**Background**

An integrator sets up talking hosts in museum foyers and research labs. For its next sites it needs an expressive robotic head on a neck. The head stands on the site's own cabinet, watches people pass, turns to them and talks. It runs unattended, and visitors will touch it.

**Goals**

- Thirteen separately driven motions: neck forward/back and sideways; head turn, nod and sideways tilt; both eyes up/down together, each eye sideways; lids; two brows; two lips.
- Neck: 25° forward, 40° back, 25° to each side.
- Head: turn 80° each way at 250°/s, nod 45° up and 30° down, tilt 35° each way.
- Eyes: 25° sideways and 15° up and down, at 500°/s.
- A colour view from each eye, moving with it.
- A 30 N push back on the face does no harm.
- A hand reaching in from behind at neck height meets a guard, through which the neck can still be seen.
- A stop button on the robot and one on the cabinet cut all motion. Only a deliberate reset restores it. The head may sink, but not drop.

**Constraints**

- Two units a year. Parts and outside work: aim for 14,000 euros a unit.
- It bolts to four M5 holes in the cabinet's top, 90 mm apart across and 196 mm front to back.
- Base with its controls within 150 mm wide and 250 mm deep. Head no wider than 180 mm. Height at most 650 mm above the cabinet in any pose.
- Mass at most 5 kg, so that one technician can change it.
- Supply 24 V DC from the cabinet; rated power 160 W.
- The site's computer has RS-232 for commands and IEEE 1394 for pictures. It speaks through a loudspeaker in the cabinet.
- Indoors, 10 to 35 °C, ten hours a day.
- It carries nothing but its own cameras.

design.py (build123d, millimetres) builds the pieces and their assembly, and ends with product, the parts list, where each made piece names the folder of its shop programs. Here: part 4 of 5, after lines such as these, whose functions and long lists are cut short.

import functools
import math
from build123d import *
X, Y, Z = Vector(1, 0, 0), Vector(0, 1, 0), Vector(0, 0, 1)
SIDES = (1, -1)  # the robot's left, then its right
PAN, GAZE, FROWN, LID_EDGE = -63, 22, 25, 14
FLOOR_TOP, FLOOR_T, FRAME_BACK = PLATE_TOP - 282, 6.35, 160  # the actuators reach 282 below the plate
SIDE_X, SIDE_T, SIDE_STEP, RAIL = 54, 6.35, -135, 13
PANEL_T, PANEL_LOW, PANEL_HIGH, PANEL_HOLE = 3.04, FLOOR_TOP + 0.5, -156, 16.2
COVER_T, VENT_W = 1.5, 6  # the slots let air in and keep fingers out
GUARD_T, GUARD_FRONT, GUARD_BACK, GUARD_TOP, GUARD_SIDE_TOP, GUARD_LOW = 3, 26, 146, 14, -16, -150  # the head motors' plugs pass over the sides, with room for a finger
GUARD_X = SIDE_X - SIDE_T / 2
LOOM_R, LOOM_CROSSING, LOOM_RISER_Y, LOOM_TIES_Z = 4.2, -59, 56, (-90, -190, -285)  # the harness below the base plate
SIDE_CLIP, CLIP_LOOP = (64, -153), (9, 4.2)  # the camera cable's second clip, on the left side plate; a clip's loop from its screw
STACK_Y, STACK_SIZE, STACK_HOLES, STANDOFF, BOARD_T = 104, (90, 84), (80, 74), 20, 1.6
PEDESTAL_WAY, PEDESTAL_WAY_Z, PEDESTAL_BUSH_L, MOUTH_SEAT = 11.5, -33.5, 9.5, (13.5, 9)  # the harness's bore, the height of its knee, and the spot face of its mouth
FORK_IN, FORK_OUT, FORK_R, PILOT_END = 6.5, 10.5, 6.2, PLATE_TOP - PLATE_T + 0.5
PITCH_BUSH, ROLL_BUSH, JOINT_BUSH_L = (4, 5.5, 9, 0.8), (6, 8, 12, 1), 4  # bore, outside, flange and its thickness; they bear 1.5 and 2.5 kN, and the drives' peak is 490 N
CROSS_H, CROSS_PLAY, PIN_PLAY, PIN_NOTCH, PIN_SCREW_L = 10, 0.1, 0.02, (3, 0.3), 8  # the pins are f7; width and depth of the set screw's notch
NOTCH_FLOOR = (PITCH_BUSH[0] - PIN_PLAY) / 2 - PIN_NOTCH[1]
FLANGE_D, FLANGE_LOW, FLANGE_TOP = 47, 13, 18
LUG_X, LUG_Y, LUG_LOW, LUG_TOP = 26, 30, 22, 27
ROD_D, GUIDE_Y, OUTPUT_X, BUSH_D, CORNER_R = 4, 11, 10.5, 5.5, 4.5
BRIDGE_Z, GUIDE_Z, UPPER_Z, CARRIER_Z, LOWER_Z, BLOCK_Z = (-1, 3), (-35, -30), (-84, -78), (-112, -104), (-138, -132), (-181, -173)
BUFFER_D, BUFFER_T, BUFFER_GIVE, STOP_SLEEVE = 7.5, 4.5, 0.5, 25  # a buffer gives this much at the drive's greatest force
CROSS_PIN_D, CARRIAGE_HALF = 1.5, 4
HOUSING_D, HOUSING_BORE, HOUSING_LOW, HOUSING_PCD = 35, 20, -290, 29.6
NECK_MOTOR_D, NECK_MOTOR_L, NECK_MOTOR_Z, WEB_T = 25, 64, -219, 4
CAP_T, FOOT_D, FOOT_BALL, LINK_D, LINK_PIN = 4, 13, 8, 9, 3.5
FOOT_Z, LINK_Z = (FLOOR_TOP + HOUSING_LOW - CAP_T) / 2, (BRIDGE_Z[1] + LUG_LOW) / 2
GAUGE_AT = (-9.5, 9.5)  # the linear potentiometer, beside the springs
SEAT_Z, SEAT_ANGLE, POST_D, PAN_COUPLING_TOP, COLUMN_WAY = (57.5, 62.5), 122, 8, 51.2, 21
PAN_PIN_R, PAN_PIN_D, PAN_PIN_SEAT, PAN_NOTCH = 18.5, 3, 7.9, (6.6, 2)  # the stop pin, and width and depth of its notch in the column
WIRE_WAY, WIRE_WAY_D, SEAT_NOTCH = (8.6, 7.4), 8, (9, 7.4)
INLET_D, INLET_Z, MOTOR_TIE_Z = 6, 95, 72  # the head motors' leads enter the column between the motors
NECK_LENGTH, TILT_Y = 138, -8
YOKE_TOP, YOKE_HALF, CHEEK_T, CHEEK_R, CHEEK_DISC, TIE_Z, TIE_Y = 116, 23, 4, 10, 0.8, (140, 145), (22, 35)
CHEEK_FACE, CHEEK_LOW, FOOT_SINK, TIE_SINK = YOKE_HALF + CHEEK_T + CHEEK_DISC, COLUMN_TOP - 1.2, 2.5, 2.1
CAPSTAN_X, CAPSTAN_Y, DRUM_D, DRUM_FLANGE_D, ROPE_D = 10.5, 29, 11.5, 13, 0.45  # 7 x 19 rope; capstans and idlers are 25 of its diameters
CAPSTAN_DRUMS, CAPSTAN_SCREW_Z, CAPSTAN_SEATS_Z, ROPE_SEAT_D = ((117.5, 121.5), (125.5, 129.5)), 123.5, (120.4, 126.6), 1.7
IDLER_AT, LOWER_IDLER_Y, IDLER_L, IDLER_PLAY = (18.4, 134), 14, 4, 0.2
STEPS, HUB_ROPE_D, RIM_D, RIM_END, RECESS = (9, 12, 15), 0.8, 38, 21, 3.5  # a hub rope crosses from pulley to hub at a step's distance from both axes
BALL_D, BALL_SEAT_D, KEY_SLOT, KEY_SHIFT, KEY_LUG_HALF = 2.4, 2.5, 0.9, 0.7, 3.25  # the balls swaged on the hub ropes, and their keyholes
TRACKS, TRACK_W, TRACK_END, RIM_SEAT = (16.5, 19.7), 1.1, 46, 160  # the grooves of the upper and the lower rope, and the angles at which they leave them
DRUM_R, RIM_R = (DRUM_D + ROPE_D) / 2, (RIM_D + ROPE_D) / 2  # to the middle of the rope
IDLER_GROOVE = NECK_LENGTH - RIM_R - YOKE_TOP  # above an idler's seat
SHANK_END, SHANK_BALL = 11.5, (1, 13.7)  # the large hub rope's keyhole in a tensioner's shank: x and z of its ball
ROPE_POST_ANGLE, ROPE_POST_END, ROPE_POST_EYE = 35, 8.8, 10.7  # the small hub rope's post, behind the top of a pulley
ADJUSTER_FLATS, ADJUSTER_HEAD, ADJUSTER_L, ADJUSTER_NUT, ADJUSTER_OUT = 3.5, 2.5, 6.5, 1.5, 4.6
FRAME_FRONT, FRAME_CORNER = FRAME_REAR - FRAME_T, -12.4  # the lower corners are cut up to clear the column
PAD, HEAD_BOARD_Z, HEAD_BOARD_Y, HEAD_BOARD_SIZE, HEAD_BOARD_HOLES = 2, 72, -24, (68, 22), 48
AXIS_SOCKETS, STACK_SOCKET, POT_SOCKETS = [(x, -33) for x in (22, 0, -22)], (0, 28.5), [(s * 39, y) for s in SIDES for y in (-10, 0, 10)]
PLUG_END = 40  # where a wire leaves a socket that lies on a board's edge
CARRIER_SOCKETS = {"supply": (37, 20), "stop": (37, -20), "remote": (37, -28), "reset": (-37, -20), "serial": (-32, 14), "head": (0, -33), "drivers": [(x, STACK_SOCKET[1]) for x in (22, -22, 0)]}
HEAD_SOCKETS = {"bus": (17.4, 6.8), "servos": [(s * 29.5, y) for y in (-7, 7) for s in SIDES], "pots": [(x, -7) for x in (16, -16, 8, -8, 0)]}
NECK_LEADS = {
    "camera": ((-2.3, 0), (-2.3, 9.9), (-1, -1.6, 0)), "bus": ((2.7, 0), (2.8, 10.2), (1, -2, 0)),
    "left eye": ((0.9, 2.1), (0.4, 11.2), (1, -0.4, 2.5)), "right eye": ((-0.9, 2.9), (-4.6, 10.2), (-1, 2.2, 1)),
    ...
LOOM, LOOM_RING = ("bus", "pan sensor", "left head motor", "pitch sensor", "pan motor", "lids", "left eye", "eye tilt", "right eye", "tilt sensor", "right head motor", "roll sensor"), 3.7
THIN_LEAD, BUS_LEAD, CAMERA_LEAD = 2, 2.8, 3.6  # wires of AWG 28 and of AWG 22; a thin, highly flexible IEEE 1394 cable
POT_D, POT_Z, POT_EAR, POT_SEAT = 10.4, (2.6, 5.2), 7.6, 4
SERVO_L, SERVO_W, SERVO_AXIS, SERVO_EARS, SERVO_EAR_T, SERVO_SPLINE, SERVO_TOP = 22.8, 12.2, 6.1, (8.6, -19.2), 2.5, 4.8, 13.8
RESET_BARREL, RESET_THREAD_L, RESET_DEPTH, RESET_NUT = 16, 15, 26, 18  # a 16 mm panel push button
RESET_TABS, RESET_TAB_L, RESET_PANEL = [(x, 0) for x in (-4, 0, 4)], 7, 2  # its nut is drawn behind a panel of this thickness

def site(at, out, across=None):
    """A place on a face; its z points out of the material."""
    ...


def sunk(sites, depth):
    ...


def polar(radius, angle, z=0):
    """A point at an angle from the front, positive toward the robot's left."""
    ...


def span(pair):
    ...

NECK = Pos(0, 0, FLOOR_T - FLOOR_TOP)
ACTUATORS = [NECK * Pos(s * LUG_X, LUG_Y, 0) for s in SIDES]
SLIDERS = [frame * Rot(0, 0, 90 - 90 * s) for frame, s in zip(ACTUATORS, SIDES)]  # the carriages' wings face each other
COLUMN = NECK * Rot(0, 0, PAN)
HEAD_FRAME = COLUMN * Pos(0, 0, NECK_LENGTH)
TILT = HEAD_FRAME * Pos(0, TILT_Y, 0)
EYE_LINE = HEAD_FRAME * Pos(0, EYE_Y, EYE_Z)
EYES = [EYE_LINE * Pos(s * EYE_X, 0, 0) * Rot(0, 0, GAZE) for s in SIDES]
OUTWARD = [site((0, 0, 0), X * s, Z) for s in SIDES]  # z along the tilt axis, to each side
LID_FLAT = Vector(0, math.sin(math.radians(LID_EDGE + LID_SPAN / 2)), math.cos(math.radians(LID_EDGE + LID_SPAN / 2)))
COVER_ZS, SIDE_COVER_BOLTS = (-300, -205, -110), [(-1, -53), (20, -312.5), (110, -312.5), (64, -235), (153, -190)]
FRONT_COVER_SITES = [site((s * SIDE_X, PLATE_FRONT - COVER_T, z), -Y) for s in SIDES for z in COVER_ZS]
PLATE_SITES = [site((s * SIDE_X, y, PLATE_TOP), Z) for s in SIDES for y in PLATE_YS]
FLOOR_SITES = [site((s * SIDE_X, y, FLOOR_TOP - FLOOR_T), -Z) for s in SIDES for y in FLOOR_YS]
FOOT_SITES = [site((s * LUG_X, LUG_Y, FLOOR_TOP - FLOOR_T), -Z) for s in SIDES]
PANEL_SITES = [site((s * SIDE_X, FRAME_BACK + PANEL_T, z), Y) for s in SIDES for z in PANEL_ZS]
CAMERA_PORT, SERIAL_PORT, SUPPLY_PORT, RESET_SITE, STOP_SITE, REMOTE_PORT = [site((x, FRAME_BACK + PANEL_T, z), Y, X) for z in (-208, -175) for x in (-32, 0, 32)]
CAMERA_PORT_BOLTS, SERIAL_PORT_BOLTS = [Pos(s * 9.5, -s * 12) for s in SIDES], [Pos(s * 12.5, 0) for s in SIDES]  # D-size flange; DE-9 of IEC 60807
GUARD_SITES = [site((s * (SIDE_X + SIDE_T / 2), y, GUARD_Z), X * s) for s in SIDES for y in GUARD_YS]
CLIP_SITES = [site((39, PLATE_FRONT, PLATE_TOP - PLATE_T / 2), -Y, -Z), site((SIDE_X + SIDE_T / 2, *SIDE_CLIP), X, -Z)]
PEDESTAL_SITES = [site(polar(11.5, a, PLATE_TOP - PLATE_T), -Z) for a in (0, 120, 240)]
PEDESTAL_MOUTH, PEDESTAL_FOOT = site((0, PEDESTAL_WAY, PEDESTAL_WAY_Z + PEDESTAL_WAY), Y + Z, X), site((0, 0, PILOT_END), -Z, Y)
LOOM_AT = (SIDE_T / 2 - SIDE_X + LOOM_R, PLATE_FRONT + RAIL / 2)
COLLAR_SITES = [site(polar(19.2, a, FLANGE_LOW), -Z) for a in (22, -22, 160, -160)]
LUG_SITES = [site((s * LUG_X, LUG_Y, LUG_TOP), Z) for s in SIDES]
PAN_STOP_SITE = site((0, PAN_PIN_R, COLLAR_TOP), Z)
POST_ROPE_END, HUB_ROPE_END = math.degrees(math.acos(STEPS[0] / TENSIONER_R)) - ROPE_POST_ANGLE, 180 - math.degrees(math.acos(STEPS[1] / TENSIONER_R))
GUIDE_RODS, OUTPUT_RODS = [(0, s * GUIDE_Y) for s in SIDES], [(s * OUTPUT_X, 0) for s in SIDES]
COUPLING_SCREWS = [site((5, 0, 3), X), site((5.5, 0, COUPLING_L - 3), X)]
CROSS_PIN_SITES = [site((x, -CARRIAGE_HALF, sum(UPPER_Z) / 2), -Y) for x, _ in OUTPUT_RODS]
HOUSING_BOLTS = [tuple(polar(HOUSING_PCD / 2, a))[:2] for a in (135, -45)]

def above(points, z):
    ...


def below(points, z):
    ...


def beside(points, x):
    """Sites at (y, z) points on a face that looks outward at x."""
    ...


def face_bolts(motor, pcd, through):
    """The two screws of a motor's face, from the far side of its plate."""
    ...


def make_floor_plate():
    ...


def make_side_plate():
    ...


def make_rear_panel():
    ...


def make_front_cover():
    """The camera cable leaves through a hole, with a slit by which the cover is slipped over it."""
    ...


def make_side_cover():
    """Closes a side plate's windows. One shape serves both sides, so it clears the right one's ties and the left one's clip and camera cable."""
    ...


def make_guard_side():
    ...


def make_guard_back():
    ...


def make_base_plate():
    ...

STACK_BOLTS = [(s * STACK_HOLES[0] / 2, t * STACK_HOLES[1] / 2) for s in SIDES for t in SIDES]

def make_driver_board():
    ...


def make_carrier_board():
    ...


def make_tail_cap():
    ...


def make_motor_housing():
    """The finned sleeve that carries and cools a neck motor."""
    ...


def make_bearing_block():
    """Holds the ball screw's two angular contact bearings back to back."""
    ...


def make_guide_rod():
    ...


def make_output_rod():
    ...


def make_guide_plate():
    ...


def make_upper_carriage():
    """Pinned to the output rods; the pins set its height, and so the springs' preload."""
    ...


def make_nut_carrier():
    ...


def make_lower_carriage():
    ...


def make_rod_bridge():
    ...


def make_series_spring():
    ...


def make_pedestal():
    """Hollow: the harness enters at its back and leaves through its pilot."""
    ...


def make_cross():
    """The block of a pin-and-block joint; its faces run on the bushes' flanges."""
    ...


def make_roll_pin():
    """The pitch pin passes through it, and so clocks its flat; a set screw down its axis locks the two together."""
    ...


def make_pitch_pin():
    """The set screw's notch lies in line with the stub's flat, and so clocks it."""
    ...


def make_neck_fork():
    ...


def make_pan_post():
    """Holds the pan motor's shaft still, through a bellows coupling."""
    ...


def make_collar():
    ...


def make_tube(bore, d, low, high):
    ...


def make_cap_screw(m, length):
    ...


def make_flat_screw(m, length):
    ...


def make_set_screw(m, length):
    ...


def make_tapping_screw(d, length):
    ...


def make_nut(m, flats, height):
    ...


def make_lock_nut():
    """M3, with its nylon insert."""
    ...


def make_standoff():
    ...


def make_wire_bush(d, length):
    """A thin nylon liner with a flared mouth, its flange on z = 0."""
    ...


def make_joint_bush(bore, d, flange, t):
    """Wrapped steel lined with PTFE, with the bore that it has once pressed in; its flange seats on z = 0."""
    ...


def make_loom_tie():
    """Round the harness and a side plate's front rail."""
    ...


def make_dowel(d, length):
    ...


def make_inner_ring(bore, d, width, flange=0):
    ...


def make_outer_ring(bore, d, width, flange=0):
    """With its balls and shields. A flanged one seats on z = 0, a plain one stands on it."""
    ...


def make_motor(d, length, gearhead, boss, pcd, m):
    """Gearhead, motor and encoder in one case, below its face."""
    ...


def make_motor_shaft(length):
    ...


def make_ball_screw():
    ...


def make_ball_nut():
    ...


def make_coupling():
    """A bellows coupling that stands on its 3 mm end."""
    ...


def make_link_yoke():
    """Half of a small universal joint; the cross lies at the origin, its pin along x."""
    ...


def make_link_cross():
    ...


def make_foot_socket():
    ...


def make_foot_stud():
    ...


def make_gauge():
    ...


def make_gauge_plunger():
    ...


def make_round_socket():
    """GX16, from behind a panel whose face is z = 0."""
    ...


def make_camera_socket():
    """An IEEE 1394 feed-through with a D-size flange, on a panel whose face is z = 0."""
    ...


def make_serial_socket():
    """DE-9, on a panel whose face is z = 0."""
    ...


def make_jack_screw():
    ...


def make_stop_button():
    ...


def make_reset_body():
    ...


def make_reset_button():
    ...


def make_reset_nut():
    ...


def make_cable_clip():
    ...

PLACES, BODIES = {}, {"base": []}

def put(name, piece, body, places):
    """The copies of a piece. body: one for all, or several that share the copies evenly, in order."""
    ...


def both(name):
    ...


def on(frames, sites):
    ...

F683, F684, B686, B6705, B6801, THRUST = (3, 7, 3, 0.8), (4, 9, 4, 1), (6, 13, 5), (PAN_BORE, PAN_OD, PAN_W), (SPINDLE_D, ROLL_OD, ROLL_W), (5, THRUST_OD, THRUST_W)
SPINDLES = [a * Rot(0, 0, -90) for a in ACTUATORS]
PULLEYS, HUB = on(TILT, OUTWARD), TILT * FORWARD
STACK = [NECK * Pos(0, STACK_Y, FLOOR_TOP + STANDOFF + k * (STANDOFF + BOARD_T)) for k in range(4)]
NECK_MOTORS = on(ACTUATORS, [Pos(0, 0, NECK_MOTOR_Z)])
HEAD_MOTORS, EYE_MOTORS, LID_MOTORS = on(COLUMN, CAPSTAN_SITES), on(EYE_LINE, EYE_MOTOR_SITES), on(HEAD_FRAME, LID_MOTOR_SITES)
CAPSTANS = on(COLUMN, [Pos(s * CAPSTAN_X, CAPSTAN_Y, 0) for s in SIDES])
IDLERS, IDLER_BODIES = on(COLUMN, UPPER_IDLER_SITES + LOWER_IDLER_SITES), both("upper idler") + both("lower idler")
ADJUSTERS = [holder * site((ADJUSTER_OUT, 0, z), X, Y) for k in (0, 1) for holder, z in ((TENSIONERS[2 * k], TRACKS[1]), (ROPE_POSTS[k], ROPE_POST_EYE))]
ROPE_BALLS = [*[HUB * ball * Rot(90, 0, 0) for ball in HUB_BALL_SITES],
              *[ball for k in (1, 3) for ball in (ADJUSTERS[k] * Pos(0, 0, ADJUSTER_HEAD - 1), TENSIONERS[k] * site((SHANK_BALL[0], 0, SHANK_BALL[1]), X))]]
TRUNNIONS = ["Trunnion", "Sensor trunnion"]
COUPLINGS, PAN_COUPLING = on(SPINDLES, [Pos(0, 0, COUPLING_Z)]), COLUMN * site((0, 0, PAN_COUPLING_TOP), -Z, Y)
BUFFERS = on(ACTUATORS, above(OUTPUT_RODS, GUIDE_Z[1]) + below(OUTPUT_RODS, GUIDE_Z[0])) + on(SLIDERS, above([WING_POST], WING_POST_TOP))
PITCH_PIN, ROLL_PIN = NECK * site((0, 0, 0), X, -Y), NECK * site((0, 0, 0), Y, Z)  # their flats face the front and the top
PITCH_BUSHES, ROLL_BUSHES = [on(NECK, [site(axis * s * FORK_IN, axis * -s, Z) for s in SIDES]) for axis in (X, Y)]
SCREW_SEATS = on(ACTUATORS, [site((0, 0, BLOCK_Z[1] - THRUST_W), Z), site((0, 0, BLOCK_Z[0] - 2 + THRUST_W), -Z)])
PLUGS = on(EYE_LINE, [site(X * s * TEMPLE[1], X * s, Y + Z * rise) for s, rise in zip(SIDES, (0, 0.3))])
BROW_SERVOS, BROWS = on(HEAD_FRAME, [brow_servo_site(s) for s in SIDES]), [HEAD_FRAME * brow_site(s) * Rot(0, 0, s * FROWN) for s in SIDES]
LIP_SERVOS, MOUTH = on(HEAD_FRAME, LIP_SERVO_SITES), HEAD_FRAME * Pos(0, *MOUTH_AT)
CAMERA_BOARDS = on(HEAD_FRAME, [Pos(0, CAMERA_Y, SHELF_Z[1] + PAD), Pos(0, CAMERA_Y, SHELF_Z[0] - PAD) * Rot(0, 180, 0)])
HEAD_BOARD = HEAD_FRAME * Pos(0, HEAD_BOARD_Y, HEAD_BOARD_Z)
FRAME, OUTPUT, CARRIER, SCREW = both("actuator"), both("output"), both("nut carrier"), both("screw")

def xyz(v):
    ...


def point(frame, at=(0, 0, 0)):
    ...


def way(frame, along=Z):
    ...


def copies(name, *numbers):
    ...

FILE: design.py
def drives():
    """N m and degrees a second at the joint. Neck: 140 N on each screw. Differential: two gear motors of 0.27 N m through 3.22:1."""
    def drive(name, motor, k, rated, peak, speed, other=None):
        output = "Servo output" if motor == "Servo" else f"{motor} shaft"
        return {"joint": name, "by": [f"{motor}-{k}", f"{output}-{k}"], "rated": rated, "peak": peak, "speed": speed, "brake": False, **({"with": other} if other else {})}

    return [
        drive("neck pitch", "Neck motor", 1, 7.5, 13, 100, "neck roll"), drive("neck roll", "Neck motor", 2, 6.5, 11, 100, "neck pitch"),
        drive("pan", "Pan motor", 1, 0.35, 0.5, 300),
        drive("tilt", "Head motor", 1, 1.7, 2.5, 130, "roll"), drive("roll", "Head motor", 2, 1.7, 2.5, 130, "tilt"),
        *[drive(n, "Eye motor", k, 0.06, 0.12, 600) for k, n in enumerate([*both("eye"), "lids", "eye tilt"], 1)],
        *[drive(n, "Servo", k, 0.06, 0.18, 500) for k, n in enumerate([*both("brow"), "upper lip", "lower lip"], 1)],
    ]


def springs():
    ends = [(("output", LOWER_Z[1]), ("nut carrier", CARRIER_Z[0])), (("nut carrier", CARRIER_Z[1]), ("output", UPPER_Z[0]))]
    seats = [(n, frame, rod, pair) for n, frame in zip(("left", "right"), ACTUATORS) for pair in ends for rod in GUIDE_RODS]
    return [{"copy": f"Series spring-{k}", **{end: [f"{n} {body}", point(frame, (*rod, z))] for end, (body, z) in zip(("from", "to"), pair)}} for k, (n, frame, rod, pair) in enumerate(seats, 1)]


# ---------------------------------------------------------------- order of assembly


def step(names, frame=None, along=Z, travel=20):
    names = [names] if isinstance(names, str) else names
    return {"put": names, **({"from": way(frame, along), "travel": travel} if frame else {})}


def axial(name, *numbers, along=Z, travel=20, also=()):
    """Each copy comes in along an axis of its own, with the other parts of its unit."""
    steps = {}
    for n in numbers or range(1, len(PLACES[name]) + 1):
        key = (tuple(way(PLACES[name][n - 1], along)), n if also else 0)
        steps.setdefault(key, step([], PLACES[name][n - 1], along, travel))["put"] += [f"{part}-{n}" for part in (name, *also)]
    return list(steps.values())


def bearings(name, *numbers, along=Z, travel=20):
    return axial(f"{name} outer ring", *numbers, along=along, travel=travel, also=[f"{name} inner ring"])


def group(name, first, steps, frame, along=Z, travel=30):
    return [{"group": name, "steps": [step(first), *steps]}, step(f"@{name}", frame, along, travel)]


def pots(*numbers):
    return [*axial("Potentiometer", *numbers, also=["Potentiometer rotor"], travel=12), *axial("Potentiometer screw", *numbers, travel=10)]


def joint_bushes(name, away):
    """Each goes between the ears, flange inward, and is drawn into its ear with a screw and washer."""
    return [{"put": [copy], "path": [way(place, Z * JOINT_BUSH_L), way(NECK, away * 20)]} for copy, place in zip(copies(name), PLACES[name])]


def belted(name, pulleys, belt, along):
    """An endless belt is laid round its two loose pulleys, and goes on with them."""
    return group(name, pulleys, [{"put": [belt], "in_place": "wound"}], HEAD_FRAME, along)


def actuator_order(k):
    n, frame = ("left", "right")[k - 1], ACTUATORS[k - 1]
    two, four, six = [2 * k - 1, 2 * k], [4 * k - 3 + i for i in range(4)], [6 * k - 5 + i for i in range(6)]
    return group(f"{n} actuator", f"Bearing block-{k}", [
        *bearings("Screw bearing", two[0]), *axial("Guide rod", *two), *axial("Guide rod screw", *two),
        *group(f"{n} carriage", f"Lower carriage-{k}", [
            *axial("Rod bush", *six[4:]), *axial("Rod buffer", 8 + k), *axial("Linear potentiometer", k, also=["Potentiometer plunger"]), *axial("Output rod", *two), *axial("Carriage screw", *two)], frame, Z, 115),
        *axial("Series spring", *four[:2], travel=140),
        # The screw is pressed into the upper bearing while a tube through the empty lower seat backs its inner ring.
        *group(f"{n} carrier", f"Nut carrier-{k}", [*axial("Rod bush", *six[2:4]), *axial("Ball screw", k, also=["Ball nut"], travel=110)], frame, Z, 210),
        *bearings("Screw bearing", two[1], travel=25),  # by a sleeve on both rings, with the block and the screw's top end backed
        *axial("Lock nut", k, travel=25), *axial("Series spring", *four[2:], travel=110), *axial("Upper carriage", k, travel=90), *axial("Carriage pin", *two, travel=12),
        *axial("Stop sleeve", *two, travel=90),
        *group(f"{n} guide", f"Guide plate-{k}", [*axial("Rod bush", *six[:2]), *bearings("Top bearing", k), *axial("Rod buffer", *four)], frame, Z, 40), *axial("Guide plate screw", *two),
        *group(f"{n} bridge", f"Rod bridge-{k}", [step([*copies("Link yoke", *two), f"Link cross-{k}"], frame), *axial("Link screw", k)], frame), *axial("Bridge screw", *two),
        *axial("Coupling", k, along=-Z),
        *group(f"{n} motor", f"Motor housing-{k}", [*axial("Neck motor", k, along=-Z, travel=90, also=["Neck motor shaft"]), *axial("Neck motor screw", *two, travel=50)], frame, -Z, 45),
        *axial("Housing screw", *two), *axial("Coupling set screw", *two),
        *group(f"{n} tail", f"Tail cap-{k}", [*axial("Lead bush", k), *axial("Foot stud", k, along=-Z, also=["Foot socket"]), *axial("Tail screw", k)], frame, -Z), *axial("Tail cap screw", *two, travel=10),
    ], frame, X * SIDES[k - 1], 40)


def neck_order():
    return group("neck", "Column-1", [
        *group("pan drive", "Motor seat-1", [*axial("Pan motor", along=-Z, also=["Pan motor shaft"]), *axial("Pan motor screw"), *pots(3)], NECK, Z, 70), *axial("Seat screw"),
        *group("collar", "Collar-1", [
            *bearings("Pan bearing", 1, along=-Z, travel=30), *axial("Pan spacer", along=-Z, travel=25), *bearings("Pan bearing", 2, along=-Z), *axial("Pan stop pin"), *axial("Spacer set screw")], NECK, -Z),
        *axial("Pan retaining ring", along=-Z), *axial("Column bush"), *axial("Inlet bush"),
        *group("fork", "Neck fork-1", [
            *axial("Pan post"), *axial("Pan coupling", along=-Z), *axial("Coupling set screw", 5, 6), *axial("Fork bush"), *joint_bushes("Roll bush", -Z)], NECK, -Z, 45),
        *axial("Collar screw"), *axial("Cross", along=-Z), *axial("Roll pin", travel=30), *pots(2),
    ], NECK)


def differential_order():
    sides, adjuster = [], lambda n: axial("Rope adjuster", n, also=["Adjuster nut"])
    for k, (s, n) in enumerate(zip(SIDES, ("left", "right")), 1):
        two = [2 * k - 1, 2 * k]
        sides += [
            *group(f"{n} pulley", f"Input pulley-{k}", [
                *bearings("Pulley bearing", *two), *group(f"{n} rope post", f"Rope post-{k}", [*adjuster(two[1]), *axial("Rope ball", 2 * k + 1)], TILT, X * -s), *axial("Rope post screw", k),
                *group(f"{n} tensioner", f"Tensioner-{two[0]}", adjuster(two[0]), TILT, X * s), *axial("Tensioner", two[1]), *axial("Rope ball", 2 * k + 2, travel=4), *axial(TRUNNIONS[k - 1])], TILT, X * s),
            *group(f"{n} cheek", f"{n.title()} cheek-1", [*bearings("Tilt bearing", k), *axial("Idler", k), *axial("Idler screw", k)], TILT, X * s),
        ]
    return group("differential", "Centre block-1", [
        *axial("Roll finger"),
        *group("hub", "Hub-1", [*axial("Roll stop pin"), *bearings("Roll bearing", 1), *axial("Roll spacer"), *bearings("Roll bearing", 2),
                                step("Rope ball-1", HUB, -Y), step("Rope ball-2", HUB, Y)], HUB, Z, 35),
        *axial("Roll retaining ring"), *axial("Spindle bush", travel=40), *sides,
        *group("tie", "Capstan bridge-1", bearings("Capstan bearing"), NECK), *axial("Tie dowel"), *axial("Tie screw"),
    ], NECK, Z, 40)


def eye_order():
    eyes = [s for k in (1, 2) for s in group(f"eye {k}", f"Eyeball-{k}", [
        *axial("Camera head", k, along=Y, travel=40), *axial("Camera screw", 2 * k - 1, 2 * k)], HEAD_FRAME, Z, 30)]
    motors = [s for k in (1, 2) for s in group(f"eye motor {k}", f"Eye motor plate-{k}", [
        *axial("Eye motor", k, along=-Z, also=["Eye motor shaft"]), *axial("Eye motor screw", 2 * k - 1, 2 * k)], HEAD_FRAME)]
    belts = [s for k in (1, 2) for s in belted(f"eye belt {k}", copies("Belt pulley", k, k + 3), f"Eye belt-{k}", -Z)]
    return group("eyes", "Cradle-1", [
        *axial("Eye stop pin", 1, 2, 3, 4), *bearings("Eye bearing", 1, 3),
        # Each bare axle is pressed through its upper bearing, onto an anvil whose blind hole sets its height; the lower bearing follows by a sleeve on both rings, and the eyeball is glued on later.
        *axial("Eye axle", along=-Z), *bearings("Eye bearing", 2, 4), *motors,
        # The motors' pulleys hang in these two belts until the eyes are in the head.
        *group("lid drive", "Cradle ear-1", [
            *axial("Tilt sleeve"), *belted("eye tilt belt", ["Eye tilt pulley-1", "Belt pulley-7"], "Lid belt-2", X), *axial("Lid shaft", travel=45),
            *belted("lid belt", copies("Belt pulley", 3, 6), "Lid belt-1", X), *axial("Pulley set screw", 3, 4)], HEAD_FRAME),
        *axial("Ear screw"), *eyes, *pots(7, 8), *belts, *axial("Pulley set screw", 1, 2, travel=6), *axial("Long set screw", 1, 2, travel=6), *axial("Motor plate screw", travel=8),
        *[step(lid, HEAD_FRAME, X.cross(LID_FLAT), 35) for lid in ("Left lid-1", "Right lid-1")], *axial("Lid screw", travel=12),
    ], HEAD_FRAME, -Y, 45)


def order():
    stack = [s for k in range(4) for s in (*axial("Standoff", *range(4 * k + 1, 4 * k + 5)), step((copies("Driver board") + ["Carrier board-1"])[k], NECK))]
    lips = [s for k, n in ((4, "Lower"), (3, "Upper")) for s in group(f"{n} lip drive", [f"Servo-{k}", f"Servo output-{k}"], [step(f"{n} lip lever-1", LIP_SERVOS[k - 3]), *axial("Spline set screw", k)], HEAD_FRAME)]
    lid_motors = [s for k in (1, 2) for s in group(f"lid motor {k}", f"Motor bracket-{k}", [
        *axial("Eye stop pin", 2 * k + 3, 2 * k + 4, along=-Z), *axial("Eye motor", k + 2, along=-Z, also=["Eye motor shaft"]), *axial("Lid motor screw", 2 * k - 1, 2 * k)], HEAD_FRAME, X * SIDES[k - 1])]
    brows = [s for k in (1, 2) for s in group(f"brow drive {k}", [f"Servo-{k}", f"Servo output-{k}"], [*axial("Brow shaft", k), *axial("Spline set screw", k)], BROW_SERVOS[k - 1], -Z, 25)]
    return [
        step("Floor plate-1"), *actuator_order(1), *actuator_order(2), *axial("Foot screw"), *stack, *axial("Stack screw"), *axial("Side plate"), *axial("Floor screw"),
        *axial("Cable clip", 2), *axial("Clip screw", 2),
        *group("base plate", "Base plate-1", [*axial("Pedestal"), *axial("Pedestal screw"), *joint_bushes("Pitch bush", Z), *axial("Pedestal bush"), *axial("Cable clip", 1), *axial("Clip screw", 1)], NECK, -Y, 50),
        *axial("Base plate screw"), *neck_order(), *axial("Pitch pin", travel=30), *axial("Pin set screw"), *pots(1), *axial("Lug screw"), *axial("Yoke dowel"),
        *group("yoke", "Yoke base-1", [
            *axial("Head motor", along=-Z, also=["Head motor shaft", "Encoder plug"]), *axial("Head motor screw"), *axial("Capstan"), *axial("Capstan set screw")], NECK, Z, 70),
        *axial("Yoke screw"), *axial("Idler", 3, 4), *axial("Idler screw", 3, 4), *differential_order(), *axial("Cheek dowel"), *axial("Cheek screw"), *pots(4),
        *axial("Head frame", along=-Y), *axial("Arm dowel"), *axial("Hub screw"), *axial("Ring potentiometer", also=["Ring potentiometer rotor"]),
        *group("mouth", "Mouth bracket-1", [*lips, *axial("Servo screw", 5, 6, 7, 8)], HEAD_FRAME, -Y), *axial("Mouth bracket screw"),
        *[s for k, n in enumerate(("Left", "Right"), 1) for s in group(f"{n} arm", f"{n} eye arm-1", bearings("Temple bearing", k), HEAD_FRAME, X * SIDES[k - 1])], *axial("Arm screw"),
        *group("shelf", "Shelf-1", [*axial("Camera board", 2), *axial("Camera board screw", 5, 6, 7, 8)], HEAD_FRAME, Y),
        *axial("Shelf screw"), *eye_order(), *axial("Temple pin"), *axial("Cradle pin"), *axial("Cradle set screw", travel=8),
        *lid_motors, *axial("Long set screw", 3, 4, travel=80), *axial("Bracket screw"),  # each motor's shaft enters its pulley from the side; its bracket is drawn back to tension the belt
        *[step([f"Potentiometer-{k + 5}", f"Potentiometer rotor-{k + 5}", f"Sensor header-{k + 1}"], PLUGS[k]) for k in (0, 1)], *axial("Potentiometer screw", 5, 6), *axial("Sensor plug", along=X),
        *[{"put": [tie], "in_place": "tied"} for tie in copies("Motor tie") + copies("Loom tie")],
        *axial("Head board"), *axial("Head board screw", travel=8), *axial("Camera board", 1), *axial("Camera board screw", 1, 2, 3, 4),
        {"group": "face", "steps": [step("Mask-1"), *brows, *axial("Servo screw", 1, 2, 3, 4, travel=10)]},
        {"put": ["@face"], "path": [way(HEAD_FRAME, (0, -13, 4)), way(HEAD_FRAME, (0, -60, 30))]},
        *axial("Mask screw", travel=14), *axial("Chin screw", travel=11), *axial("Brow"), step("Upper lip-1", HEAD_FRAME, -Y), step("Lower lip-1", HEAD_FRAME, -Y),
        *group("guard", "Guard back-1", [step(f"Guard side-{k}", NECK, X * s) for k, s in enumerate(SIDES, 1)], NECK, Y, 130), *axial("Guard screw"), *axial("Guard washer", travel=8), *axial("Guard nut", travel=8),
        *axial("Front cover", along=-Y), *[step(f"Side cover-{k}", NECK, X * s) for k, s in enumerate(SIDES, 1)], *axial("Cover screw"),
        *group("panel", "Rear panel-1", [
            *axial("Camera socket", travel=30), *axial("Camera socket screw"), *axial("Serial socket"), *axial("Jack screw"),
            *axial("Supply socket", along=-Z), *axial("Remote stop socket", along=-Z), *axial("Stop button", travel=30), *axial("Panel nut", travel=30),
            *axial("Reset switch", travel=40, also=["Reset button"]), *axial("Reset nut", along=-Z, travel=40)], NECK, Y), *axial("Panel screw"),
    ]


SHOW = [
    {"move": {"pan": 63, "left eye": -22, "right eye": -22, "left brow": -25, "right brow": 25}, "seconds": 1},
    {"move": {"neck pitch": 18, "tilt": -24, "eye tilt": 8, "lids": -18, "left brow": -46, "right brow": 46}, "seconds": 1},
    {"move": {"lids": 55}, "seconds": 0.2},
    {"move": {"lids": -5, "upper lip": -7, "lower lip": 12}, "seconds": 0.3},
    {"move": {"upper lip": 6, "lower lip": -6}, "seconds": 0.3},
    {"move": {"neck pitch": 10, "neck roll": 16, "roll": -28, "upper lip": -7, "lower lip": 12, "left eye": -45, "right eye": -45}, "seconds": 1},
    {"move": {"pan": 118, "neck pitch": -10, "neck roll": -12, "tilt": 22, "roll": 18, "eye tilt": -14, "left eye": 0, "right eye": 0, "upper lip": 0, "lower lip": 0}, "seconds": 1.3},
    {"move": {"pan": 0, "neck pitch": 0, "neck roll": 0, "tilt": 0, "roll": 0, "eye tilt": 0, "lids": 0, "left brow": 0, "right brow": 0}, "seconds": 1.4},
]


# ---------------------------------------------------------------- cables and ropes


def via(body, frame, *corners):
    return [(body, (frame * Pos(c)).position) for c in corners]


def lead(d, finish, *runs, radius=None):
    """A cable along straight runs between corners, each corner bent to the radius, or as wide as its runs allow."""
    bodies, corners = zip(*[c for run in runs for c in run])
    legs = [b - a for a, b in zip(corners, corners[1:])]
    turns = [0, *[math.tan(math.radians(a.get_angle(b)) / 2) for a, b in zip(legs, legs[1:])], 0]
    through = [[bodies[0], xyz(corners[0]), xyz(legs[0].normalized())]]
    for k in range(1, len(legs)):
        fits = min(0.98 * legs[j].length / (turns[j] + turns[j + 1] + 1e-6) for j in (k - 1, k))
        run = min(radius or 6 * d, fits) * turns[k]
        through += [[bodies[k], xyz(corners[k] + leg.normalized() * t), xyz(leg.normalized())] for leg, t in ((legs[k - 1], -run), (legs[k], run))[:1 + (run > 0.2)]]
    return {"d": d, "finish": finish, "through": [*through, [bodies[-1], xyz(corners[-1]), xyz(legs[-1].normalized())]]}


def wires(d, colours, *runs, radius=None):
    """A lead of single wires that lie side by side within the diameter d."""
    line, listed = lead(d, None, *runs, radius=radius)["through"], [[] for _ in colours]
    before = Vector(line[0][2])
    across = before.cross(Vector(0.3, 0.5, 0.8)).normalized()
    for body, at, along in line:
        along = Vector(along)
        across, before = across - (before + along) * (across.dot(along) / (1 + before.dot(along))), along
        for k, through in enumerate(listed):
            through.append([body, xyz(Vector(at) + across.rotate(Axis((0, 0, 0), along), 360 * k / len(colours)) * 0.27 * d), xyz(along)])
    return [{"d": round(0.46 * d, 2), "finish": f"{colour} plastic", "through": through} for colour, through in zip(colours, listed)]


def wrap(body, frame, radius, angles, heights):
    """Rope round a drum on the frame's z, from one angle and height to another."""
    count, hand = math.ceil(abs(span(angles)) / 60), math.copysign(1, span(angles))
    places = [frame * Rot(0, 0, angles[0] + span(angles) * k / count) * Pos(radius, 0, heights[0] + span(heights) * k / count) for k in range(count + 1)]
    return [[body, point(p), way(p, Y * hand)] for p in places]


def crossing(centre, other, radii):
    """The angle from one wheel's middle to the next one's, and how far from that line a crossed rope leaves them."""
    return math.degrees(math.atan2(other[1] - centre[1], other[0] - centre[0])), math.degrees(math.acos(radii / math.dist(centre, other)))


def ropes():
    """On pulleys and upper idlers 0 is the top and 90 the front; on capstans and lower idlers 0 is outward and 90 the back."""
    listed, halves, low, high = [], ([], []), YOKE_TOP + IDLER_GROOVE, IDLER_AT[1] - DRUM_R
    (to_idler, past_idler), (to_pulley, past_pulley) = (crossing((CAPSTAN_X, CAPSTAN_Y), (TRACKS[1] - DRUM_R, LOWER_IDLER_Y), 2 * DRUM_R),
                                                        crossing((IDLER_AT[1], -IDLER_AT[0]), (NECK_LENGTH, -TILT_Y), DRUM_R + RIM_R))
    off_capstan, off_idler = to_idler - past_idler, to_pulley + past_pulley
    for k, (s, n) in enumerate(zip(SIDES, ("left", "right"))):
        pulley, outward, turn = PULLEYS[k], Rot(0, 0, 90 - 90 * s), lambda *angles: [s * a for a in angles]
        into = lambda adjuster, length: [[f"{n} pulley", point(adjuster, Z * z), way(adjuster)] for z in (-length, ADJUSTER_HEAD - 1)]
        # The lower rope leaves the capstan's inner side and the upper one its outer side, so that one is paid out as the other is taken in.
        lower = (wrap(f"{n} capstan", CAPSTANS[k] * outward, DRUM_R, turn(-810, off_capstan), (CAPSTAN_SEATS_Z[0], low))
                 + wrap(f"{n} lower idler", IDLERS[k + 2], DRUM_R, turn(off_capstan + 180, 0), [IDLER_GROOVE] * 2)
                 + wrap(f"{n} pulley", pulley, RIM_R, turn(180, TRACK_END), [TRACKS[1]] * 2) + into(ADJUSTERS[2 * k], ADJUSTER_OUT + 8))
        upper = (wrap(f"{n} capstan", CAPSTANS[k] * outward, DRUM_R, turn(630, 0), (CAPSTAN_SEATS_Z[1], high))
                 + wrap(f"{n} upper idler", COLUMN * Pos(0, *IDLER_AT) * OUTWARD[k], DRUM_R, turn(180, off_idler), [TRACKS[0]] * 2)
                 + wrap(f"{n} pulley", pulley, RIM_R, turn(off_idler - 180, RIM_SEAT), [TRACKS[0]] * 2))
        listed += [{"d": ROPE_D, "finish": "stainless steel", "through": rope} for rope in (lower, upper)]
        # Half of each hub rope: from its middle ball out of the lug, across to the pulley's drum, and to its end ball
        for half, step, hand, leaves, height, end in (
                (halves[0], STEPS[0], s, POST_ROPE_END, ROPE_POST_EYE - 0.8, into(ADJUSTERS[2 * k + 1], ADJUSTER_OUT + 2.6)),
                (halves[1], STEPS[1], -s, HUB_ROPE_END, SHANK_BALL[1] - 0.7, [[f"{n} pulley", point(ROPE_BALLS[2 * k + 3], Z * z), way(ROPE_BALLS[2 * k + 3])] for z in (-3.5, 0)])):
            r, ball, lug = step + 0.02, -90 * hand * s, math.degrees(KEY_LUG_HALF / step)
            half.append(wrap("head", HUB, r, (ball, ball + hand * lug), [step + KEY_SHIFT] * 2) + wrap("head", HUB, r, (ball + hand * lug, ball + hand * 80), (step + KEY_SHIFT, r + 0.1))[1:]
                        + wrap(f"{n} pulley", pulley, r, turn(90 + math.copysign(10, leaves - 90), leaves), (r + 0.1, height)) + end)
    back = lambda rope: [[body, at, xyz(-Vector(along))] for body, at, along in rope[:0:-1]]
    return listed + [{"d": HUB_ROPE_D, "finish": "stainless steel", "through": back(left) + right} for left, right in halves]


def through_spindle(name):
    """From ahead of the head frame, through the spindle and down out of the centre block."""
    (u, v), (x, y), _ = NECK_LEADS[name]
    top = NECK_LENGTH + v
    return (via("head", COLUMN, (u, FRAME_FRONT - 12 - v, top)) + via("block", COLUMN, (u, TILT_Y - 8, top), (u, TILT_Y + 7 + v / 2, top))
            + via("column", COLUMN, (0.7 * x, y, NECK_LENGTH - 12)))


def neck_way(name, start=SEAT_Z[0] - 1):
    """Down behind the pan motor, round the coupling, through the fork, and in a bight behind the joint, which gives the slack for pitch and roll."""
    _, (x, y), (side, out, aside) = NECK_LEADS[name]
    radius, first = math.hypot(*WIRE_WAY) + out, PAN + math.degrees(math.atan2(x, -y)) % 360
    last = 180 - side * math.degrees(math.atan2(*WIRE_WAY) - aside / radius)
    hole, way_round = polar(radius, last), lambda r, share, z: polar(r, first + (last - first) * share, z)
    return (via("column", COLUMN, (x, y, start)) + via("column", NECK, way_round(8.6, 0.05, 48), way_round(8.5, 0.3, 42))
            + via("collar", NECK, way_round(8.4, 0.6, 35), way_round(7.9, 0.9, 25), hole + Z * (FLANGE_TOP + 1), hole + Z * (FLANGE_LOW - 3), (side * (abs(hole.X) / 2 + 4.8), hole.Y / 2 + 12.5, -2)))


def abreast(line, across):
    """The corners of a lead that keeps its place in a bundle; across is that place at the line's start."""
    legs, corners = [(b - a).normalized() for a, b in zip(line, line[1:])], [line[0] + across]
    for corner, before, after in zip(line[1:], legs, legs[1:]):
        across -= before * (across.dot(before + after) / before.dot(before + after))
        corners.append(corner + across)
        across -= after * across.dot(after)
    return corners


def loom_line():
    """Into the back of the pedestal and out under the base plate; then ahead of the actuators to the right side plate's front rail, down that, and back along the floor."""
    (x, y), floor = LOOM_AT, FLOOR_TOP + LOOM_R
    corners = [(0, 0, PEDESTAL_WAY_Z), (0, 0, LOOM_CROSSING), (x, y, LOOM_CROSSING), (x, y, floor), (x, LOOM_RISER_Y, floor), (x, LOOM_RISER_Y, 0)]
    return [(PEDESTAL_MOUTH * Pos(0, 0, 14)).position, *map(Vector, corners)]


def loom(name, socket, board, k):
    """A lead's run in the harness, round the camera's cable as far as the base plate and close packed after it, and on to its socket."""
    n, line = LOOM.index(name), loom_line()
    place = lambda r, angle: Vector(way(PEDESTAL_MOUTH, polar(r, angle)))
    ring, packed = abreast(line, place(LOOM_RING, 30 * n)), abreast(line, place(LOOM_R - 1.1, 120 * (n // 4) + 40 * (n % 4) - 20) if n % 4 else place(1.2, 30 * n))
    return via("base", NECK, *ring[:3], *packed[3:]) + socket(board, k, packed[-1])


def axis_socket(board, k, riser):
    """From where a lead rises behind the actuators to one of the three sockets on a board's front edge."""
    at, z = AXIS_SOCKETS[k][0], STACK[board].position.Z - NECK.position.Z + BOARD_T + 3
    return via("base", NECK, (riser.X, riser.Y, z), (at, riser.Y, z), (at, STACK_Y - PLUG_END, z))


def pot_socket(board, k, riser):
    (at, y), z = POT_SOCKETS[k], STACK[board].position.Z - NECK.position.Z + BOARD_T
    return via("base", NECK, (riser.X, riser.Y, z + 15), (at * 0.85, riser.Y, z + 15), (at * 0.85, STACK_Y + y - 10, z + 15), (at, STACK_Y + y, z + 15), (at, STACK_Y + y, z + 1))


def head_motor_lead(k):
    """From the back of the plug, whose end must leave room for a finger over the guard's sides; up the motor's back under its tie, and between the motors into the column."""
    s, (x, y), back = SIDES[k], NECK_LEADS[both("head motor")[k]][1], CAPSTAN_Y + 8 + THIN_LEAD / 2
    return via("column", HEAD_MOTORS[k], (6, 0, -58), (12, 0, -58)) + via(
        "column", COLUMN, (s * CAPSTAN_X, back, MOTOR_TIE_Z - 6), (s * CAPSTAN_X, back, MOTOR_TIE_Z + 6), (s * 1.1, back + 1, INLET_Z - 6), (s * 1.1, CAPSTAN_Y + 3, INLET_Z + 1), (s * 1.1, 9.6, INLET_Z + 1), (0.4 * x, 9.8, INLET_Z - 4), (x, y, INLET_Z - 12))


def head_socket(x, y, side, down):
    """From a socket on the head board, over its front edge and down beside the mast."""
    top = HEAD_BOARD_Z + BOARD_T
    return via("head", HEAD_FRAME, (x, HEAD_BOARD_Y + y, top + 1), (x, HEAD_BOARD_Y + y, top + 9), (side * down, -41.5, top + 8), (side * down, -41.5, 58))


def ribbon(k, strand):
    s, w = SIDES[k], 1.3 * (strand - 3.5)
    end = [(35 + w / 2, 2 + w, 52), (24, 9 + w, 56.4)] if s > 0 else [(-37, 13 + w, 72.4), (-26.5, 13 + w, 72.4)]
    return lead(1.3, "white plastic", via(both("eye")[k], EYES[k], (s * w, 3.2, -3), (s * w, 16, -3)),
                via("head", HEAD_FRAME, (s * (40 + w), -44, 27), (s * (35 + w), -4 + w, 24 - w), (s * (36 + w / 2), 16 + w, 42), *end), radius=14)

def cables():
    motor, sensor, servo, power, loop = ("red", "black", "grey"), ("white", "grey", "black"), ("brown", "red", "orange"), ("red", "black"), ("red", "red")
    thin = functools.partial(wires, THIN_LEAD)
    from_head = lambda name: via("head", HEAD_FRAME, (NECK_LEADS[name][0][0], FRAME_FRONT - 12 - NECK_LEADS[name][0][1], 24)) + through_spindle(name) + neck_way(name)
    from_yoke = lambda name, z: via("column", COLUMN, (*NECK_LEADS[name][1], z)) + neck_way(name)
    carrier = lambda name, z: via("base", STACK[3], (*CARRIER_SOCKETS[name], z), (*CARRIER_SOCKETS[name], BOARD_T + 1))
    tail = lambda place, depth, out: via("base", NECK * place, (0, 0, -depth), (0, 0, -depth - out))
    joint_pot, tilt_pot, port = FORK_OUT + sum(POT_Z) / 2, -CHEEK_FACE - sum(POT_Z) / 2, lambda k, y: via("head", CAMERA_BOARDS[k], (14.5 * (1 - k), y, BOARD_T + 3))
    listed = [
        lead(CAMERA_LEAD, "black rubber", via("head", HEAD_FRAME, (0, 33, 76), (0, 12, 88), (-1, -26, 90), (-2, -53, 84), (-6.6, -50, 54), (-6.6, -50, 36), (-2.3, -60, 19)), through_spindle("camera"), neck_way("camera"),
             via("base", NECK, *loom_line()[:2], (0, 0, LOOM_CROSSING - 6), (-56, -28, -78), (-46, -28, -34), (-18, -27, -37), (8, -23, -57), (26, -21.2, -51), (64, -21.2, -51), (62, -22, -100)),
             via("base", NECK * CLIP_SITES[1], *[(CLIP_LOOP[0], y, CLIP_LOOP[1]) for y in (-70, 28)]), via("base", NECK * CAMERA_PORT, (0, 0, -60), (0, 0, -20)), radius=16),
        lead(2.4, "white plastic", port(0, 24.5), via("head", HEAD_FRAME, (15, 54, 74), (20, 57, 54), (13, 50, 44)), port(1, 31), port(1, 24.5)),
        *[ribbon(k, strand) for k in (0, 1) for strand in range(8)],
        *wires(BUS_LEAD, motor, via("head", HEAD_BOARD, (*HEAD_SOCKETS["bus"], 2.6), (*HEAD_SOCKETS["bus"], 13), (39, 6.8, 13), (39, 6.8, -36), (6, 0, -46)), from_head("bus"), loom("bus", axis_socket, 3, 1)),
        *thin(sensor, via("column", COLUMN, (tilt_pot, TILT_Y + POT_D / 2, NECK_LENGTH), (tilt_pot, 3, NECK_LENGTH), (tilt_pot, 3, YOKE_TOP + 1.2), (-11, 3, YOKE_TOP + 1.2)),
              from_yoke("tilt sensor", YOKE_TOP + 1.2), loom("tilt sensor", pot_socket, 1, 0)),
        *thin(motor, via("column", COLUMN, (3, 0, 114.5), (3, 0, 120)), from_yoke("pan motor", 120), loom("pan motor", axis_socket, 0, 1)),
        *thin(sensor, via("column", COLUMN, (POT_D / 2, 0, SEAT_Z[0] - sum(POT_Z) / 2)), neck_way("pan sensor", SEAT_Z[0] - sum(POT_Z) / 2), loom("pan sensor", pot_socket, 0, 2)),
        *thin(sensor, via("base", NECK, (joint_pot, POT_D / 2, 0), (joint_pot, 11, 0), (12, 17, -6)), loom("pitch sensor", pot_socket, 0, 0)),
        *thin(sensor, via("collar", NECK, (-POT_D / 2, joint_pot, 0), (-9, joint_pot, 0), (-8, 18, -6)), loom("roll sensor", pot_socket, 0, 3)),
        *wires(5, power, tail(SUPPLY_PORT, PANEL_T + 7.5, 10), carrier("supply", 27)),
        *wires(3, sensor, tail(SERIAL_PORT, 8, 14), carrier("serial", 22)),
        *[wire for name, place, depth in (("stop", STOP_SITE, 28), ("reset", RESET_SITE, RESET_DEPTH + RESET_TAB_L), ("remote", REMOTE_PORT, PANEL_T + 7.5)) for wire in wires(3, loop, tail(place, depth, 18), carrier(name, 34))],
        *thin(sensor, head_socket(*HEAD_SOCKETS["pots"][4], 1, 23), via("head", HEAD_FRAME, (21, -43, 30), (18, -51, 26), (7, -52, 7), (6.5, FRAME_FRONT + 0.4, 6.5))),
    ]
    for board, (x, _) in enumerate(CARRIER_SOCKETS["drivers"]):
        bight, z = STACK_SIZE[1] / 2 + 9, BOARD_T + 4
        listed += wires(4.4, motor, via("base", STACK[3], (x, PLUG_END, z), (x, bight, z)), via("base", STACK[board], (0, bight, z), (0, PLUG_END, z)))
    for k, (s, n) in enumerate(zip(SIDES, ("left", "right"))):
        low, gauge = FLOOR_TOP + STANDOFF + BOARD_T + 3, (s * GAUGE_AT[0], s * GAUGE_AT[1])
        down, riser = lambda name, board, axis: from_head(name) + loom(name, axis_socket, board, axis), Vector(s * LUG_X + gauge[0], 58, -105)
        listed += [
            *thin(motor, via("cradle", EYE_MOTORS[k], (0, 0, -38), (0, 0, -45)), via("head", HEAD_FRAME, (s * 10, -49, 56), (s * 10, -48.5, 32)), down(f"{n} eye", 2, 2 * k)),
            *thin(motor, via("head", LID_MOTORS[k], (0, 0, -38), (0, 0, -44), (12, 0, -44), (17, 0, -5)), via("head", HEAD_FRAME, (s * 6, -33, 26)), down(("lids", "eye tilt")[k], 2 - k, 1)),
            *thin(sensor, head_motor_lead(k), neck_way(f"{n} head motor"), loom(f"{n} head motor", axis_socket, 1, 2 * k)),
            *wires(3, motor, via(FRAME[k], ACTUATORS[k], (0, 9.2, NECK_MOTOR_Z - NECK_MOTOR_L), (0, 9.2, -308)), via("base", NECK, (s * 24, 54, -308), (s * 22, 54, low), (s * 22, STACK_Y - PLUG_END, low))),
            *thin(sensor, via(OUTPUT[k], ACTUATORS[k], (*gauge, LOWER_Z[0]), (*gauge, LOWER_Z[0] - 5), (gauge[0], 21, LOWER_Z[0] - 5)), via("base", NECK, riser), pot_socket(0, 1 + 3 * k, riser)),
            *thin(sensor, head_socket(*HEAD_SOCKETS["pots"][k], s, 27), via("head", HEAD_FRAME, (s * 28, -42, 42), (s * 62, -36, 38)), via("head", PLUGS[k], (38, 0, 2.9), (30, 0, 2.9))),
            *thin(sensor, head_socket(*HEAD_SOCKETS["pots"][2 + k], s, 24.5), via("head", HEAD_FRAME, (s * 25, -43, 36), (s * 30, -52, 14)), via("cradle", EYE_LINE, (s * 38, 22, -28.2), (s * 40.7, 5, -28.2))),
            *thin(servo, head_socket(*HEAD_SOCKETS["servos"][k], s, 46)[:3], via("head", BROW_SERVOS[k], (-24, 0, -13), (SERVO_AXIS - SERVO_L, 0, -13))),
            *thin(servo, head_socket(*HEAD_SOCKETS["servos"][2 + k], s, 33), via("head", HEAD_FRAME, (s * 31, -41, 30), (s * 31, -36, -20)), via("head", LIP_SERVOS[k], (SERVO_AXIS - SERVO_L, 0, -13))),
        ]
    return listed + ropes()


if __name__ == "__main__":
    cap, flat, grub, tapping = make_cap_screw, make_flat_screw, make_set_screw, make_tapping_screw
    assembly = Compound(children=[
        *put("Floor plate", make_floor_plate(), "base", [NECK]),  # Floor plate
        *put("Side plate", make_side_plate(), "base", on(NECK, [Pos(s * SIDE_X, 0, 0) for s in SIDES])),  # Side plate
        *put("Floor screw", flat(3, 12), "base", on(NECK, FLOOR_SITES)),  # Floor screw
        *put("Base plate", make_base_plate(), "base", [NECK]),  # Base plate
        *put("Base plate screw", cap(3, 12), "base", on(NECK, sunk(PLATE_SITES, 3.2))),  # Base plate screw
        *put("Cable clip", make_cable_clip(), "base", on(NECK, CLIP_SITES)),  # Cable clip
        *put("Clip screw", cap(3, 6), "base", on(NECK, sunk(CLIP_SITES, -2))),  # Clip screw
        *put("Loom tie", make_loom_tie(), "base", on(NECK, [Pos(*LOOM_AT, z) for z in LOOM_TIES_Z])),  # Loom tie
        *put("Guard side", make_guard_side(), "base", on(NECK, [Pos(s * (GUARD_X - GUARD_T / 2), 0, 0) for s in SIDES])),  # Guard side
        *put("Guard back", make_guard_back(), "base", [NECK]),  # Guard back
        *put("Guard screw", cap(3, 16), "base", on(NECK, GUARD_SITES)),  # Guard screw
        *put("Guard washer", make_tube(3.2, 7, 0, 0.5), "base", on(on(NECK, sunk(GUARD_SITES, SIDE_T + GUARD_T)), [Rot(180, 0, 0)])),  # Guard washer
        *put("Guard nut", make_lock_nut(), "base", on(on(NECK, sunk(GUARD_SITES, SIDE_T + GUARD_T + 0.5)), [Rot(180, 0, 0)])),  # Guard nut
        *put("Rear panel", make_rear_panel(), "base", [NECK]),  # Rear panel
        *put("Panel screw", cap(3, 8), "base", on(NECK, PANEL_SITES)),  # Panel screw
        *put("Front cover", make_front_cover(), "base", [NECK]),  # Front cover
        *put("Side cover", make_side_cover(), "base", on(NECK, [Pos(s * (SIDE_X + (SIDE_T + COVER_T) / 2), 0, 0) for s in SIDES])),  # Side cover
        *put("Cover screw", cap(3, 6), "base", on(NECK, FRONT_COVER_SITES + [b for s in SIDES for b in beside(SIDE_COVER_BOLTS, s * (SIDE_X + SIDE_T / 2 + COVER_T))])),  # Cover screw
        *put("Camera socket", make_camera_socket(), "base", [NECK * CAMERA_PORT]),  # Camera socket
        *put("Camera socket screw", cap(3, 5), "base", on(NECK * CAMERA_PORT, sunk(CAMERA_PORT_BOLTS, -2))),  # Camera socket screw
        *put("Serial socket", make_serial_socket(), "base", [NECK * SERIAL_PORT]),  # Serial socket
        *put("Jack screw", make_jack_screw(), "base", on(NECK * SERIAL_PORT, sunk(SERIAL_PORT_BOLTS, -0.8))),  # Jack screw
        *put("Supply socket", make_round_socket(), "base", [NECK * SUPPLY_PORT]),  # Supply socket
        *put("Remote stop socket", make_round_socket(), "base", [NECK * REMOTE_PORT]),  # Remote stop socket
        *put("Reset switch", make_reset_body(), "base", [NECK * RESET_SITE]),  # Reset switch
        *put("Reset button", make_reset_button(), "reset button", [NECK * RESET_SITE]),  # Reset button
        *put("Reset nut", make_reset_nut(), "base", on(NECK, sunk([RESET_SITE], PANEL_T - RESET_PANEL))),  # Reset nut
        *put("Stop button", make_stop_button(), "base", [NECK * STOP_SITE]),  # Stop button
        *put("Panel nut", make_nut(16, 18, 2), "base", on(NECK, [SUPPLY_PORT, REMOTE_PORT, *on(STOP_SITE, below([(0, 0)], -PANEL_T))])),  # Panel nut
        *put("Standoff", make_standoff(), "base", on(STACK, above(STACK_BOLTS, -STANDOFF))),  # Standoff
        *put("Driver board", make_driver_board(), "base", STACK[:3]),  # Driver board
        *put("Carrier board", make_carrier_board(), "base", STACK[3:]),  # Carrier board
        *put("Stack screw", cap(3, 6), "base", on(STACK[3], above(STACK_BOLTS, BOARD_T))),  # Stack screw

        *put("Foot socket", make_foot_socket(), "base", on(ACTUATORS, [Pos(0, 0, FOOT_Z)])),  # Foot socket
        *put("Foot stud", make_foot_stud(), FRAME, on(ACTUATORS, [Pos(0, 0, FOOT_Z)])),  # Foot stud
        *put("Foot screw", flat(4, 12), "base", on(NECK, FOOT_SITES)),  # Foot screw
        *put("Tail cap", make_tail_cap(), FRAME, ACTUATORS),  # Tail cap
        *put("Tail screw", cap(4, 10), FRAME, on(ACTUATORS, above([(0, 0)], HOUSING_LOW + 1.5))),  # Tail screw
        *put("Tail cap screw", cap(2.5, 8), FRAME, on(ACTUATORS, below(HOUSING_BOLTS, HOUSING_LOW - CAP_T))),  # Tail cap screw
        *put("Lead bush", make_wire_bush(4.5, CAP_T + 1.5), FRAME, on(ACTUATORS, below([(0, 9.2)], HOUSING_LOW - CAP_T))),  # Lead bush
        *put("Motor housing", make_motor_housing(), FRAME, ACTUATORS),  # Motor housing
        *put("Neck motor", make_motor(NECK_MOTOR_D, NECK_MOTOR_L, 0, 10, 14.8, 2), FRAME, NECK_MOTORS),  # Neck motor
        *put("Neck motor shaft", make_motor_shaft(12.5), SCREW, on(SPINDLES, [Pos(0, 0, NECK_MOTOR_Z)])),  # Neck motor shaft
        *put("Neck motor screw", cap(2, 8), FRAME, [b for m in NECK_MOTORS for b in face_bolts(m, 14.8, WEB_T)]),  # Neck motor screw
        *put("Coupling", make_coupling(), SCREW, COUPLINGS),  # Coupling
        *put("Coupling set screw", grub(3, 4), [*SCREW, "collar"], on([*COUPLINGS, PAN_COUPLING], COUPLING_SCREWS)),  # Coupling set screw
        *put("Bearing block", make_bearing_block(), FRAME, ACTUATORS),  # Bearing block
        *put("Housing screw", cap(2.5, 12), FRAME, on(ACTUATORS, above(HOUSING_BOLTS, BLOCK_Z[1]))),  # Housing screw
        *put("Screw bearing outer ring", make_outer_ring(*THRUST), FRAME, SCREW_SEATS),  # Screw bearing outer ring
        *put("Screw bearing inner ring", make_inner_ring(*THRUST), SCREW, SCREW_SEATS),  # Screw bearing inner ring
        *put("Ball screw", make_ball_screw(), SCREW, SPINDLES),  # Ball screw
        *put("Ball nut", make_ball_nut(), CARRIER, ACTUATORS),  # Ball nut
        *put("Lock nut", make_nut(5, 7, 3), SCREW, on(ACTUATORS, below([(0, 0)], BLOCK_Z[0] - 2))),  # Lock nut
        *put("Guide rod", make_guide_rod(), FRAME, on(ACTUATORS, above(GUIDE_RODS, BLOCK_Z[1] - 2))),  # Guide rod
        *put("Guide rod screw", cap(2.5, 8), FRAME, on(ACTUATORS, below(GUIDE_RODS, BLOCK_Z[0] + 3))),  # Guide rod screw
        *put("Guide plate", make_guide_plate(), FRAME, ACTUATORS),  # Guide plate
        *put("Guide plate screw", flat(2.5, 8), FRAME, on(ACTUATORS, above(GUIDE_RODS, GUIDE_Z[1]))),  # Guide plate screw
        *put("Top bearing outer ring", make_outer_ring(*F684), FRAME, on(ACTUATORS, above([(0, 0)], GUIDE_Z[1]))),  # Top bearing outer ring
        *put("Top bearing inner ring", make_inner_ring(*F684), SCREW, on(ACTUATORS, above([(0, 0)], GUIDE_Z[1]))),  # Top bearing inner ring
        *put("Rod bush", make_tube(ROD_D + 0.05, BUSH_D, -5, 0), [b for k in (0, 1) for b in (FRAME[k], CARRIER[k], OUTPUT[k])],
             on(ACTUATORS, above(OUTPUT_RODS, GUIDE_Z[1]) + above(GUIDE_RODS, CARRIER_Z[1] - 1.5) + above(GUIDE_RODS, LOWER_Z[1] - 0.5))),  # Rod bush
        *put("Nut carrier", make_nut_carrier(), CARRIER, SLIDERS),  # Nut carrier
        *put("Series spring", make_series_spring(), OUTPUT, on(ACTUATORS, above(GUIDE_RODS, LOWER_Z[1]) + above(GUIDE_RODS, CARRIER_Z[1]))),  # Series spring
        *put("Lower carriage", make_lower_carriage(), OUTPUT, SLIDERS),  # Lower carriage
        *put("Upper carriage", make_upper_carriage(), OUTPUT, SLIDERS),  # Upper carriage
        *put("Carriage pin", make_tube(0.9, CROSS_PIN_D, -2 * CARRIAGE_HALF, 0), OUTPUT, on(SLIDERS, CROSS_PIN_SITES)),  # Carriage pin
        *put("Stop sleeve", make_tube(ROD_D + 0.3, 7, 0, STOP_SLEEVE), OUTPUT, on(ACTUATORS, above(OUTPUT_RODS, UPPER_Z[1]))),  # Stop sleeve
        *put("Linear potentiometer", make_gauge(), OUTPUT, on(SLIDERS, above([GAUGE_AT], 0))),  # Linear potentiometer
        *put("Potentiometer plunger", make_gauge_plunger(), CARRIER, on(SLIDERS, above([GAUGE_AT], 0))),  # Potentiometer plunger
        *put("Output rod", make_output_rod(), OUTPUT, on(ACTUATORS, above(OUTPUT_RODS, LOWER_Z[1]))),  # Output rod
        *put("Carriage screw", cap(2.5, 10), OUTPUT, on(ACTUATORS, below(OUTPUT_RODS, LOWER_Z[0]))),  # Carriage screw
        *put("Rod bridge", make_rod_bridge(), OUTPUT, ACTUATORS),  # Rod bridge
        *put("Bridge screw", flat(2.5, 8), OUTPUT, on(ACTUATORS, above(OUTPUT_RODS, BRIDGE_Z[1]))),  # Bridge screw
        *put("Rod buffer", make_tube(ROD_D + 0.4, BUFFER_D, 0, BUFFER_T), [FRAME[0]] * 4 + [FRAME[1]] * 4 + OUTPUT, BUFFERS),  # Rod buffer
        *put("Link yoke", make_link_yoke(), [OUTPUT[0], "collar", OUTPUT[1], "collar"], on(ACTUATORS, [Pos(0, 0, LINK_Z), site((0, 0, LINK_Z), -Z, Y)])),  # Link yoke
        *put("Link cross", make_link_cross(), both("link cross"), on(ACTUATORS, [Pos(0, 0, LINK_Z)])),  # Link cross
        *put("Link screw", flat(3, 8), OUTPUT, on(ACTUATORS, below([(0, 0)], BRIDGE_Z[0]))),  # Link screw
        *put("Lug screw", flat(3, 8), "collar", on(NECK, LUG_SITES)),  # Lug screw

        *put("Pedestal", make_pedestal(), "base", [NECK]),  # Pedestal
        *put("Pedestal screw", cap(4, 16), "base", on(NECK, PEDESTAL_SITES)),  # Pedestal screw
        *put("Pedestal bush", make_wire_bush(PEDESTAL_WAY, PEDESTAL_BUSH_L), "base", on(NECK, [PEDESTAL_MOUTH, PEDESTAL_FOOT])),  # Pedestal bush
        *put("Pitch bush", make_joint_bush(*PITCH_BUSH), "base", PITCH_BUSHES),  # Pitch bush
        *put("Cross", make_cross(), "cross", [NECK]),  # Cross
        *put("Pitch pin", make_pitch_pin(), "cross", [PITCH_PIN]),  # Pitch pin
        *put("Roll pin", make_roll_pin(), "cross", [ROLL_PIN]),  # Roll pin
        *put("Pin set screw", grub(3, PIN_SCREW_L), "cross", [PITCH_PIN * site(X * (NOTCH_FLOOR + PIN_SCREW_L), X)]),  # Pin set screw
        *put("Roll bush", make_joint_bush(*ROLL_BUSH), "collar", ROLL_BUSHES),  # Roll bush
        *put("Neck fork", make_neck_fork(), "collar", [NECK]),  # Neck fork
        *put("Fork bush", make_wire_bush(WIRE_WAY_D, FLANGE_TOP - FLANGE_LOW), "collar", on(NECK, above([(s * WIRE_WAY[0], WIRE_WAY[1]) for s in SIDES], FLANGE_TOP))),  # Fork bush
        *put("Pan post", make_pan_post(), "collar", [COLUMN * Rot(0, 0, 90)]),  # Pan post
        *put("Pan coupling", make_coupling(), "collar", [PAN_COUPLING]),  # Pan coupling
        *put("Collar", make_collar(), "collar", [NECK]),  # Collar
        *put("Collar screw", cap(2.5, 10), "collar", on(NECK, COLLAR_SITES)),  # Collar screw
        *put("Pan stop pin", make_dowel(PAN_PIN_D, 10), "collar", on(NECK, sunk([PAN_STOP_SITE], PAN_PIN_SEAT))),  # Pan stop pin
